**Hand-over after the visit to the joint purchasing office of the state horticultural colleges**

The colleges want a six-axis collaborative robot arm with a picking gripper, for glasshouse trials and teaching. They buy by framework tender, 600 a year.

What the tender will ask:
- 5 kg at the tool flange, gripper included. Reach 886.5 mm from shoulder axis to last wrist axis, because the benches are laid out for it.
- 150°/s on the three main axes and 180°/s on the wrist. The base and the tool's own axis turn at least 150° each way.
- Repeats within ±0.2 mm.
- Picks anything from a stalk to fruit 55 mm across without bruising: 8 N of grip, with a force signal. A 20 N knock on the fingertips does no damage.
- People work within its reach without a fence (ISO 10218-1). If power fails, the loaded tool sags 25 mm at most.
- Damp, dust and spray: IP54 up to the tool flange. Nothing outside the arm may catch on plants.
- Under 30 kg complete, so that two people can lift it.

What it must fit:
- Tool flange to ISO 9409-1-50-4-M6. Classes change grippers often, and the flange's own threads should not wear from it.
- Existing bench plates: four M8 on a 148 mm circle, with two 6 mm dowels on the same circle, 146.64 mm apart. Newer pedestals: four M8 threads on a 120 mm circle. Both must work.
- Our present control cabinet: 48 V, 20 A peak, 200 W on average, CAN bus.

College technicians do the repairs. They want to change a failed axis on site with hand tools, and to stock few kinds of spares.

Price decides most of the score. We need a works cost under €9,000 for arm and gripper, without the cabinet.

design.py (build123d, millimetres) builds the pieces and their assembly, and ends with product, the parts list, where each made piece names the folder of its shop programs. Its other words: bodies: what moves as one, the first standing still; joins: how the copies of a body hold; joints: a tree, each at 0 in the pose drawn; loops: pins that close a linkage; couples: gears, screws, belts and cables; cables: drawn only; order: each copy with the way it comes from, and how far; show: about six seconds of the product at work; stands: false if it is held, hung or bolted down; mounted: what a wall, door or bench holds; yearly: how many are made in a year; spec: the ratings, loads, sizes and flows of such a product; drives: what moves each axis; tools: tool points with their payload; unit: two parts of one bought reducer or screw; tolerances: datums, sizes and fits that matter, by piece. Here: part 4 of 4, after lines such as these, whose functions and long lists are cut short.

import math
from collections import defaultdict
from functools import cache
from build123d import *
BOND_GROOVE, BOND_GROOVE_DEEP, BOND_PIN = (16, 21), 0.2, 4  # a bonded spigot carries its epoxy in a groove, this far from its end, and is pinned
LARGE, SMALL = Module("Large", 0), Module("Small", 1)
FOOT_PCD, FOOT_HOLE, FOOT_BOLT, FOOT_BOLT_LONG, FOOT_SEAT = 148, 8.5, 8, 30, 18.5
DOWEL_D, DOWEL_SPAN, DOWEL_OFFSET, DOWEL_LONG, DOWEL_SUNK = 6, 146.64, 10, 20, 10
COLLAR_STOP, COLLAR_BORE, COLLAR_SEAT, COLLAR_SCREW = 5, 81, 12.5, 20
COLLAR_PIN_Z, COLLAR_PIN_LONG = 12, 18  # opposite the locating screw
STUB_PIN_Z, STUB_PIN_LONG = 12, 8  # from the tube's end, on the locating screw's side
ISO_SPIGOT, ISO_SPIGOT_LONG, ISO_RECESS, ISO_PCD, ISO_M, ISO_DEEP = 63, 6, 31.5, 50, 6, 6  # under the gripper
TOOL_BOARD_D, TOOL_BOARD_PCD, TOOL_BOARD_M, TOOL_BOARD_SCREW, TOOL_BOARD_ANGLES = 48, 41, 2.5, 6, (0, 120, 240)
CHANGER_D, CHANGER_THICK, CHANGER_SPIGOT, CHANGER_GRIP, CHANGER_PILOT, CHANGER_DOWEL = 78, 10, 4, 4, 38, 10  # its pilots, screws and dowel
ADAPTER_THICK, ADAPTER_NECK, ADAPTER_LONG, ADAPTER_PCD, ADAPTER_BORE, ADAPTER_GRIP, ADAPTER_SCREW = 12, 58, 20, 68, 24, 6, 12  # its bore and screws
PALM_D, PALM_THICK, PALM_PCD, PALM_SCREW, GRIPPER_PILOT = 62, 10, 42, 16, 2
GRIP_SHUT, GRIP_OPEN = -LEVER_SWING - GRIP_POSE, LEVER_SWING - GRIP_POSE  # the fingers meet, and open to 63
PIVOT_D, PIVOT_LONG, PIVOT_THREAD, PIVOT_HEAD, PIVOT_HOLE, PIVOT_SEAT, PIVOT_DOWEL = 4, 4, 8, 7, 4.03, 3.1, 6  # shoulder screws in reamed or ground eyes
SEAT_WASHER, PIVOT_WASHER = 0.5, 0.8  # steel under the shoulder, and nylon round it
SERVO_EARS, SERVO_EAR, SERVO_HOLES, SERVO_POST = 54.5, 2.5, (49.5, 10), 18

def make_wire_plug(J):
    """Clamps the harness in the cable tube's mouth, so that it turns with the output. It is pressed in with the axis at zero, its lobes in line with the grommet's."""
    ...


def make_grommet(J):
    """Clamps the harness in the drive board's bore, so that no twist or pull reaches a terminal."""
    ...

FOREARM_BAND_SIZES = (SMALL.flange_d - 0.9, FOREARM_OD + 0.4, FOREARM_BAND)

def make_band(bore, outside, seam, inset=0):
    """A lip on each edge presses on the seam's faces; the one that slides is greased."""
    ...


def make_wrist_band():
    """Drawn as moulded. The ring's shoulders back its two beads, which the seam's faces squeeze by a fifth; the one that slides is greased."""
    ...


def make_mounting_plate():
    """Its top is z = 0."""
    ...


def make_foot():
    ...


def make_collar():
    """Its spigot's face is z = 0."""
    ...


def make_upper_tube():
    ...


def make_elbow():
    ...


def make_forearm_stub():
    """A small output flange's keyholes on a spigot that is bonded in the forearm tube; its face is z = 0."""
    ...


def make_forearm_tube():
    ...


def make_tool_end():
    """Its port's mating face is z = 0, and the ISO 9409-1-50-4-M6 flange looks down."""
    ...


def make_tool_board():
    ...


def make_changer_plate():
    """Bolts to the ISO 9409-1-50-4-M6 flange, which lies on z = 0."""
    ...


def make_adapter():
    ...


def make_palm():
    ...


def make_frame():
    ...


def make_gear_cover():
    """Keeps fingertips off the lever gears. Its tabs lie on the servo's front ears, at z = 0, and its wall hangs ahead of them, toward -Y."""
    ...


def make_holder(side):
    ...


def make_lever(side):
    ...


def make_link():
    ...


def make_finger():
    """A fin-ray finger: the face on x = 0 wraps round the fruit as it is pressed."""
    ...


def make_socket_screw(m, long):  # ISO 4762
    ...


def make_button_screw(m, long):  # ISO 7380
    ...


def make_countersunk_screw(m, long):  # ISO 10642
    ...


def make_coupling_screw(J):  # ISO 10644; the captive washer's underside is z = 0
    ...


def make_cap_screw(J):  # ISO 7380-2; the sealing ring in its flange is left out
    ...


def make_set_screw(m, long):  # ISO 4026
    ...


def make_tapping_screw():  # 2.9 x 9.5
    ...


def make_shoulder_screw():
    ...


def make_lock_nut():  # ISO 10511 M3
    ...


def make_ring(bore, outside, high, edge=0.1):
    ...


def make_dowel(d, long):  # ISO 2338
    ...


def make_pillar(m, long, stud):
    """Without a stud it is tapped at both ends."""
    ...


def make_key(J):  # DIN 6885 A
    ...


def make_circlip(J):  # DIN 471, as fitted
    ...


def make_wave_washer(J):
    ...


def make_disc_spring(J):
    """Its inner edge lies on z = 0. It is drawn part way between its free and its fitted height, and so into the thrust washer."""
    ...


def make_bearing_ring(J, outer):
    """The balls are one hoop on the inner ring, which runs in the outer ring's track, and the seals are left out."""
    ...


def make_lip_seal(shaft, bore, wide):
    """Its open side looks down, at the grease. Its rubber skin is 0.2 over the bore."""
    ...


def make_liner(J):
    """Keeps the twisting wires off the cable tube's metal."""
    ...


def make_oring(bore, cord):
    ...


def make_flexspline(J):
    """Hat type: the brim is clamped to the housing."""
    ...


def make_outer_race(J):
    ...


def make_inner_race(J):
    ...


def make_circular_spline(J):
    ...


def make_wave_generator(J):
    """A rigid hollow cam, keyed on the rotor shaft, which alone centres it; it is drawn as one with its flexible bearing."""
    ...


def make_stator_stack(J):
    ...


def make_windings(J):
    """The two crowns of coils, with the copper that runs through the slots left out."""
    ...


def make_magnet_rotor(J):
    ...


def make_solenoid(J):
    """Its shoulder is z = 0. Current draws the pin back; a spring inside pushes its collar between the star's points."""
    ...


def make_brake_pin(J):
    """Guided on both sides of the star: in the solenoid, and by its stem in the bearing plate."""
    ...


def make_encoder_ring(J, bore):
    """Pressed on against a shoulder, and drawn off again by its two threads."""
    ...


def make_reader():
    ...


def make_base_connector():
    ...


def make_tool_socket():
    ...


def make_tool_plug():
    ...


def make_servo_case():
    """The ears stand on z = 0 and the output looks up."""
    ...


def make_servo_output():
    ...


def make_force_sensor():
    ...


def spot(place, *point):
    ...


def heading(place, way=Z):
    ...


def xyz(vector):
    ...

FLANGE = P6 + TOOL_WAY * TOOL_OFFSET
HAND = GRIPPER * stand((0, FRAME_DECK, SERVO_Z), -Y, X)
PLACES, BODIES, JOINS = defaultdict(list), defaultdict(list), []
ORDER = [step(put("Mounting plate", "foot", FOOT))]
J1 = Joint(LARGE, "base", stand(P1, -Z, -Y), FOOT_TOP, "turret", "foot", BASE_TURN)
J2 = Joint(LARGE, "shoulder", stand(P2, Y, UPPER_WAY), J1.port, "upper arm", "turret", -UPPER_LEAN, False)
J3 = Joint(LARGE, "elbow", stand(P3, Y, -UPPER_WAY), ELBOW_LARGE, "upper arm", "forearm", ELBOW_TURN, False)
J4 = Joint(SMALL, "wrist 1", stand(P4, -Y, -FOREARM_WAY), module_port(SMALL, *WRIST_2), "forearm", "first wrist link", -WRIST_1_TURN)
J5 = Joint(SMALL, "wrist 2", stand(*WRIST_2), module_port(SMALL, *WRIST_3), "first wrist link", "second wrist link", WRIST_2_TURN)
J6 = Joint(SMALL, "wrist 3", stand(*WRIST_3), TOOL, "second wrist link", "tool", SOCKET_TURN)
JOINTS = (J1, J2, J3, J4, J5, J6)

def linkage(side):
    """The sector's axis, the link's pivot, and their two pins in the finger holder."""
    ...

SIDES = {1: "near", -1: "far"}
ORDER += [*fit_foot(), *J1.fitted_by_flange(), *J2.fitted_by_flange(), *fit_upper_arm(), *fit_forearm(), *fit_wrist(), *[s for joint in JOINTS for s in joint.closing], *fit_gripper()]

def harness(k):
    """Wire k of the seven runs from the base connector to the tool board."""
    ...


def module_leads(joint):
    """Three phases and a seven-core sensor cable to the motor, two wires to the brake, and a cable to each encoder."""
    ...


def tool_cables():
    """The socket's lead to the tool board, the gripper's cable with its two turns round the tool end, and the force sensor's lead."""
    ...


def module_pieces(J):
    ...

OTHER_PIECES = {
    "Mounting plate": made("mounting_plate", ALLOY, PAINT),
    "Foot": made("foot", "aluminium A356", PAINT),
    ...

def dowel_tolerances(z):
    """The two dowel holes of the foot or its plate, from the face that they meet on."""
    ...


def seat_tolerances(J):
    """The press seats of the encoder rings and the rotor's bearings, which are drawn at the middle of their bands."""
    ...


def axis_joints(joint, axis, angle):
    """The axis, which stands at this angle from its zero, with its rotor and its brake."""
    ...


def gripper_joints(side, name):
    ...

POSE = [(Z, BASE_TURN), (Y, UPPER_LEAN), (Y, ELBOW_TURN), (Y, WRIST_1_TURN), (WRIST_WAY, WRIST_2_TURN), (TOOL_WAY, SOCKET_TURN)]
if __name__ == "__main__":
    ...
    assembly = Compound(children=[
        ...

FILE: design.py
        *[at * make_wrist_band() for at in PLACES["Small band"]],  # Small band
        *[at * make_grommet(SMALL) for at in PLACES["Small grommet"]],  # Small grommet
        *[at * make_wire_plug(SMALL) for at in PLACES["Small wire plug"]],  # Small wire plug
        *[at * make_flexspline(SMALL) for at in PLACES["Small flexspline"]],  # Small flexspline
        *[at * make_circular_spline(SMALL) for at in PLACES["Small circular spline"]],  # Small circular spline
        *[at * make_wave_generator(SMALL) for at in PLACES["Small wave generator"]],  # Small wave generator
        *[at * make_outer_race(SMALL) for at in PLACES["Small output bearing outer ring"]],  # Small output bearing outer ring
        *[at * make_inner_race(SMALL) for at in PLACES["Small output bearing inner ring"]],  # Small output bearing inner ring
        *[at * make_stator_stack(SMALL) for at in PLACES["Small stator"]],  # Small stator
        *[at * make_windings(SMALL) for at in PLACES["Small windings"]],  # Small windings
        *[at * make_magnet_rotor(SMALL) for at in PLACES["Small magnet rotor"]],  # Small magnet rotor
        *[at * make_bearing_ring(SMALL, False) for at in PLACES["Small bearing inner ring"]],  # Small bearing inner ring
        *[at * make_bearing_ring(SMALL, True) for at in PLACES["Small bearing outer ring"]],  # Small bearing outer ring
        *[at * make_wave_washer(SMALL) for at in PLACES["Small wave washer"]],  # Small wave washer
        *[at * make_disc_spring(SMALL) for at in PLACES["Small disc spring"]],  # Small disc spring
        *[at * make_key(SMALL) for at in PLACES["Small key"]],  # Small key
        *[at * make_circlip(SMALL) for at in PLACES["Small circlip"]],  # Small circlip
        *[at * make_lip_seal(SMALL.shaft_end, SMALL.seal_od, SMALL.seal_wide) for at in PLACES["Small lip seal"]],  # Small lip seal
        *[at * make_lip_seal(SMALL.bearing_bore, SMALL.wall_seal_od, SMALL.seal_wide) for at in PLACES["Small wall seal"]],  # Small wall seal
        *[at * make_ring(SMALL.clutch_bore, SMALL.lining_od, SMALL.lining_thick) for at in PLACES["Small brake lining"]],  # Small brake lining
        *[at * make_dowel(SMALL.dowel_d, SMALL.dowel_long) for at in PLACES["Small plate dowel"]],  # Small plate dowel
        *[at * make_oring(*SMALL.brim_oring) for at in PLACES["Small O-ring"]],  # Small O-ring
        *[at * make_oring(*SMALL.spline_oring) for at in PLACES["Small spline O-ring"]],  # Small spline O-ring
        *[at * make_liner(SMALL) for at in PLACES["Small liner"]],  # Small liner
        *[at * make_solenoid(SMALL) for at in PLACES["Small solenoid"]],  # Small solenoid
        *[at * make_brake_pin(SMALL) for at in PLACES["Small brake pin"]],  # Small brake pin
        *[at * make_encoder_ring(SMALL, SMALL.motor_ring_bore) for at in PLACES["Small motor encoder ring"]],  # Small motor encoder ring
        *[at * make_reader() for at in PLACES["Small motor encoder reader"]],  # Small motor encoder reader
        *[at * make_encoder_ring(SMALL, SMALL.tube_end) for at in PLACES["Small output encoder ring"]],  # Small output encoder ring
        *[at * make_reader() for at in PLACES["Small output encoder reader"]],  # Small output encoder reader
        *[at * make_socket_screw(SMALL.gear_m, SMALL.gear_long) for at in PLACES["Small gear screw"]],  # Small gear screw
        *[at * make_socket_screw(SMALL.gear_m, SMALL.out_long) for at in PLACES["Small flange screw"]],  # Small flange screw
        *[at * make_countersunk_screw(SMALL.hub_m, SMALL.hub_screw) for at in PLACES["Small hub screw"]],  # Small hub screw
        *[at * make_socket_screw(SMALL.plate_m, SMALL.plate_long) for at in PLACES["Small plate screw"]],  # Small plate screw
        *[at * make_cap_screw(SMALL) for at in PLACES["Small cap screw"]],  # Small cap screw
        *[at * make_coupling_screw(SMALL) for at in PLACES["Small coupling screw"]],  # Small coupling screw
        *[at * make_set_screw(SMALL.locator_m, SMALL.locator_long) for at in PLACES["Small locating screw"]],  # Small locating screw
        *[at * make_mounting_plate() for at in PLACES["Mounting plate"]],  # Mounting plate
        *[at * make_foot() for at in PLACES["Foot"]],  # Foot
        *[at * make_collar() for at in PLACES["Collar"]],  # Collar
        *[at * make_upper_tube() for at in PLACES["Upper arm tube"]],  # Upper arm tube
        *[at * make_elbow() for at in PLACES["Elbow"]],  # Elbow
        *[at * make_forearm_stub() for at in PLACES["Forearm stub"]],  # Forearm stub
        *[at * make_forearm_tube() for at in PLACES["Forearm tube"]],  # Forearm tube
        *[at * make_band(*FOREARM_BAND_SIZES) for at in PLACES["Forearm band"]],  # Forearm band
        *[at * make_tool_end() for at in PLACES["Tool end"]],  # Tool end
        *[at * make_tool_board() for at in PLACES["Tool board"]],  # Tool board
        *[at * make_changer_plate() for at in PLACES["Changer plate"]],  # Changer plate
        *[at * make_adapter() for at in PLACES["Adapter"]],  # Adapter
        *[at * make_palm() for at in PLACES["Palm"]],  # Palm
        *[at * make_frame() for at in PLACES["Gripper frame"]],  # Gripper frame
        *[at * make_gear_cover() for at in PLACES["Gear cover"]],  # Gear cover
        *[at * make_lever(1) for at in PLACES["Driving lever"]],  # Driving lever
        *[at * make_lever(-1) for at in PLACES["Idler lever"]],  # Idler lever
        *[at * make_link() for at in PLACES["Link"]],  # Link
        *[at * make_holder(1) for at in PLACES["Near holder"]],  # Near holder
        *[at * make_holder(-1) for at in PLACES["Far holder"]],  # Far holder
        *[at * make_finger() for at in PLACES["Finger"]],  # Finger
        *[at * make_dowel(DOWEL_D, DOWEL_LONG) for at in PLACES["Base dowel"]],  # Base dowel
        *[at * make_socket_screw(FOOT_BOLT, FOOT_BOLT_LONG) for at in PLACES["Base bolt"]],  # Base bolt
        *[at * make_base_connector() for at in PLACES["Base connector"]],  # Base connector
        *[at * make_socket_screw(LARGE.coupling_m, COLLAR_SCREW) for at in PLACES["Collar screw"]],  # Collar screw
        *[at * make_dowel(BOND_PIN, COLLAR_PIN_LONG) for at in PLACES["Collar pin"]],  # Collar pin
        *[at * make_dowel(BOND_PIN, STUB_PIN_LONG) for at in PLACES["Forearm pin"]],  # Forearm pin
        *[at * make_socket_screw(2, 5) for at in PLACES["Reader screw"]],  # Reader screw
        *[at * make_socket_screw(TOOL_BOARD_M, TOOL_BOARD_SCREW) for at in PLACES["Tool board screw"]],  # Tool board screw
        *[at * make_tool_socket() for at in PLACES["Tool socket"]],  # Tool socket
        *[at * make_tool_plug() for at in PLACES["Tool plug"]],  # Tool plug
        *[at * make_dowel(DOWEL_D, CHANGER_DOWEL) for at in PLACES["Changer dowel"]],  # Changer dowel
        *[at * make_socket_screw(ISO_M, CHANGER_GRIP + ISO_DEEP) for at in PLACES["Changer screw"]],  # Changer screw
        *[at * make_socket_screw(4, ADAPTER_SCREW) for at in PLACES["Adapter screw"]],  # Adapter screw
        *[at * make_socket_screw(4, PALM_SCREW) for at in PLACES["Palm screw"]],  # Palm screw
        *[at * make_button_screw(3, 6) for at in PLACES["Frame screw"]],  # Frame screw
        *[at * make_socket_screw(3, 10) for at in PLACES["Servo screw"]],  # Servo screw
        *[at * make_countersunk_screw(3, 6) for at in PLACES["Horn screw"]],  # Horn screw
        *[at * make_tapping_screw() for at in PLACES["Finger screw"]],  # Finger screw
        *[at * make_countersunk_screw(3, 8) for at in PLACES["Post screw"]],  # Post screw
        *[at * make_dowel(PIVOT_D, PIVOT_DOWEL) for at in PLACES["Lever dowel"]],  # Lever dowel
        *[at * make_ring(3.2, 7, SEAT_WASHER) for at in PLACES["Seat washer"]],  # Seat washer
        *[at * make_ring(4.3, 9, PIVOT_WASHER) for at in PLACES["Pivot washer"]],  # Pivot washer
        *[at * make_lock_nut() for at in PLACES["Pivot nut"]],  # Pivot nut
        *[at * make_shoulder_screw() for at in PLACES["Pivot screw"]],  # Pivot screw
        *[at * make_pillar(3, SERVO_POST, 0) for at in PLACES["Servo post"]],  # Servo post
        *[at * make_servo_case() for at in PLACES["Servo case"]],  # Servo case
        *[at * make_servo_output() for at in PLACES["Servo output"]],  # Servo output
        *[at * make_force_sensor() for at in PLACES["Force sensor"]],  # Force sensor
        *[at * make_pillar(4, 8, 8) for at in PLACES["Pillar M4x8"]],  # Pillar M4x8
        *[at * make_pillar(4, 10, 8) for at in PLACES["Pillar M4x10"]],  # Pillar M4x10
        *[at * make_pillar(4, 15, 8) for at in PLACES["Pillar M4x15"]],  # Pillar M4x15
        *[at * make_pillar(3, 6, 6) for at in PLACES["Pillar M3x6"]],  # Pillar M3x6
        *[at * make_pillar(3, 8, 6) for at in PLACES["Pillar M3x8"]],  # Pillar M3x8
        *[at * make_pillar(3, 10, 6) for at in PLACES["Pillar M3x10"]],  # Pillar M3x10
        *[at * make_pillar(3, 12, 6) for at in PLACES["Pillar M3x12"]],  # Pillar M3x12
    ])

product = {
    "name": "Six-axis collaborative arm with a picking gripper",
    "yearly": 600,
    "pieces": {**module_pieces(LARGE), **module_pieces(SMALL), **OTHER_PIECES},
    "bodies": dict(BODIES),
    "joins": JOINS,
    "joints": [j for joint, pose in zip(JOINTS, POSE) for j in axis_joints(joint, *pose)] + [j for side, name in SIDES.items() for j in gripper_joints(side, name)],
    "loops": [{"between": [f"{name} link", f"{name} finger"], "at": xyz(spot(HAND, *linkage(side)[3])), "axis": xyz(heading(HAND))} for side, name in SIDES.items()],
    # The flexspline is fast to the housing and the circular spline is the output, so the rotor turns 101 times as fast.
    "couples": [{"follows": j.rotor, "drive": j.name, "ratio": (j.J.ratio + 1) * (-1 if j in (J1, J2) else 1), "between": j.generator + (j.flexspline if j in (J1, J2) else j.spline), "unit": True} for j in JOINTS]
    + [{"follows": "far lever", "drive": "grip", "ratio": -1, "between": ["Idler lever-1", "Driving lever-1"]}],
    "drives": [{"joint": j.name, "by": j.stator + j.magnets, "rated": j.J.rated, "peak": j.J.peak, "speed": j.J.speed, "brake": True} for j in JOINTS]
    + [{"joint": "grip", "by": ["Servo case-1", "Servo output-1"], "rated": 0.65, "peak": 2, "speed": 300}],
    "tools": [{"on": "Tool end-1", "at": xyz(FLANGE), "payload_kg": 5}],  # the gripper counts toward it
    # Rails and what they feed:
    #   48 V, 20 A peak, from the controller's cabinet through the base connector; red and black, from terminal to terminal, with plus on the same side of every wire entry.
    #     2.5 mm2 to J3 and 1.5 mm2 to J4, both 2.6 across, behind the cabinet's 16 A slow fuse; then AWG 18, 1.8 across, to the tool board's keyed plug, behind a 10 A fuse at each small board's inlet.
    #     All four wires are single cores of torsion grade: rope-laid 0.05 strands in ETFE, with no common sheath. Each joint's length is untwisted at zero and lies slack between its clamps.
    #     The braking resistor and the two-channel stop button are in the cabinet. The button has the drives slow down, then cuts this rail, and all six brake pins drop in.
    #     It is a protective extra-low voltage whose 0 V is earthed in the cabinet; the main cable's screen ends on the connector's shell in the foot.
    #   CAN, blue and white, beside it from plug to plug; it ends in 120 ohms on the tool board.
    #   12 V, 0.5 A, from each drive board's step-down converter: gate drivers, and the brake solenoid through a low-side switch and its red and black pair.
    #   5 V and 3.3 V, 0.15 A, from a second step-down converter and a regulator on each drive board: controller, CAN transceiver, and both encoders, the motor's Hall sensors and its thermistor through their grey cables.
    #     Brake, motor encoder, output encoder and Hall sensors have plugs of 2, 5, 6 and 7 poles, and CAN another series, so none fits a wrong socket.
    #   Each motor: three phase leads from its board's bridge, 20 A peak in J1 to J3 and 8 A peak in J4 to J6.
    #   12 V, 1.5 A, from the tool board's converter, which has a 2 A fuse at its inlet and another at its outlet: through the grey ribbon, the tool socket and the black cable to the gripper's servo.
    #     The force sensor's two-core lead goes to the same plug; the sensor lies between 12 V and the analogue input, whose divider is on the tool board.
    #     The servo's RS-485 pair has a suppressor beside its socket on the tool board.
    "cables": [c for k in range(4) for c in harness(k)] + [c for joint in JOINTS for c in module_leads(joint)] + tool_cables(),
    "order": ORDER,  # the wires are threaded and plugged joint by joint, before the caps go on; they have no steps of their own
    "show": [
        {"move": {"base": -50, "shoulder": -45, "elbow": 25, "wrist 1": 20, "wrist 2": 30, "grip": GRIP_OPEN}, "seconds": 1.2},
        {"move": {"grip": GRIP_SHUT}, "seconds": 0.5},
        {"move": {"wrist 3": -120}, "seconds": 0.8},
        {"move": {"base": 130, "shoulder": -50, "elbow": 0, "wrist 1": -35, "wrist 2": 0, "wrist 3": 0}, "seconds": 1.6},
        {"move": {"grip": GRIP_OPEN}, "seconds": 0.4},
        {"move": {"base": 0, "shoulder": 0, "elbow": 0, "wrist 1": 0, "grip": 0}, "seconds": 1.5},
    ],
    "tolerances": {"Foot": dowel_tolerances(DOWEL_SUNK / 2), "Mounting plate": dowel_tolerances(-DOWEL_SUNK / 2), **seat_tolerances(LARGE), **seat_tolerances(SMALL)},
    "stands": False,
    "mounted": ["Mounting plate-1"],  # by four M8 screws that belong to the pedestal
    # IP54 holds from a closed pedestal up to the tool flange; the gripper is open
    "spec": {"grams": 25500, "volts": 48, "watts": 200, "ip": 54, "mates": [["Tool end-1", f"PCD {ISO_PCD}"], ["Foot-1", f"PCD {FOOT_PCD}"]]},
}
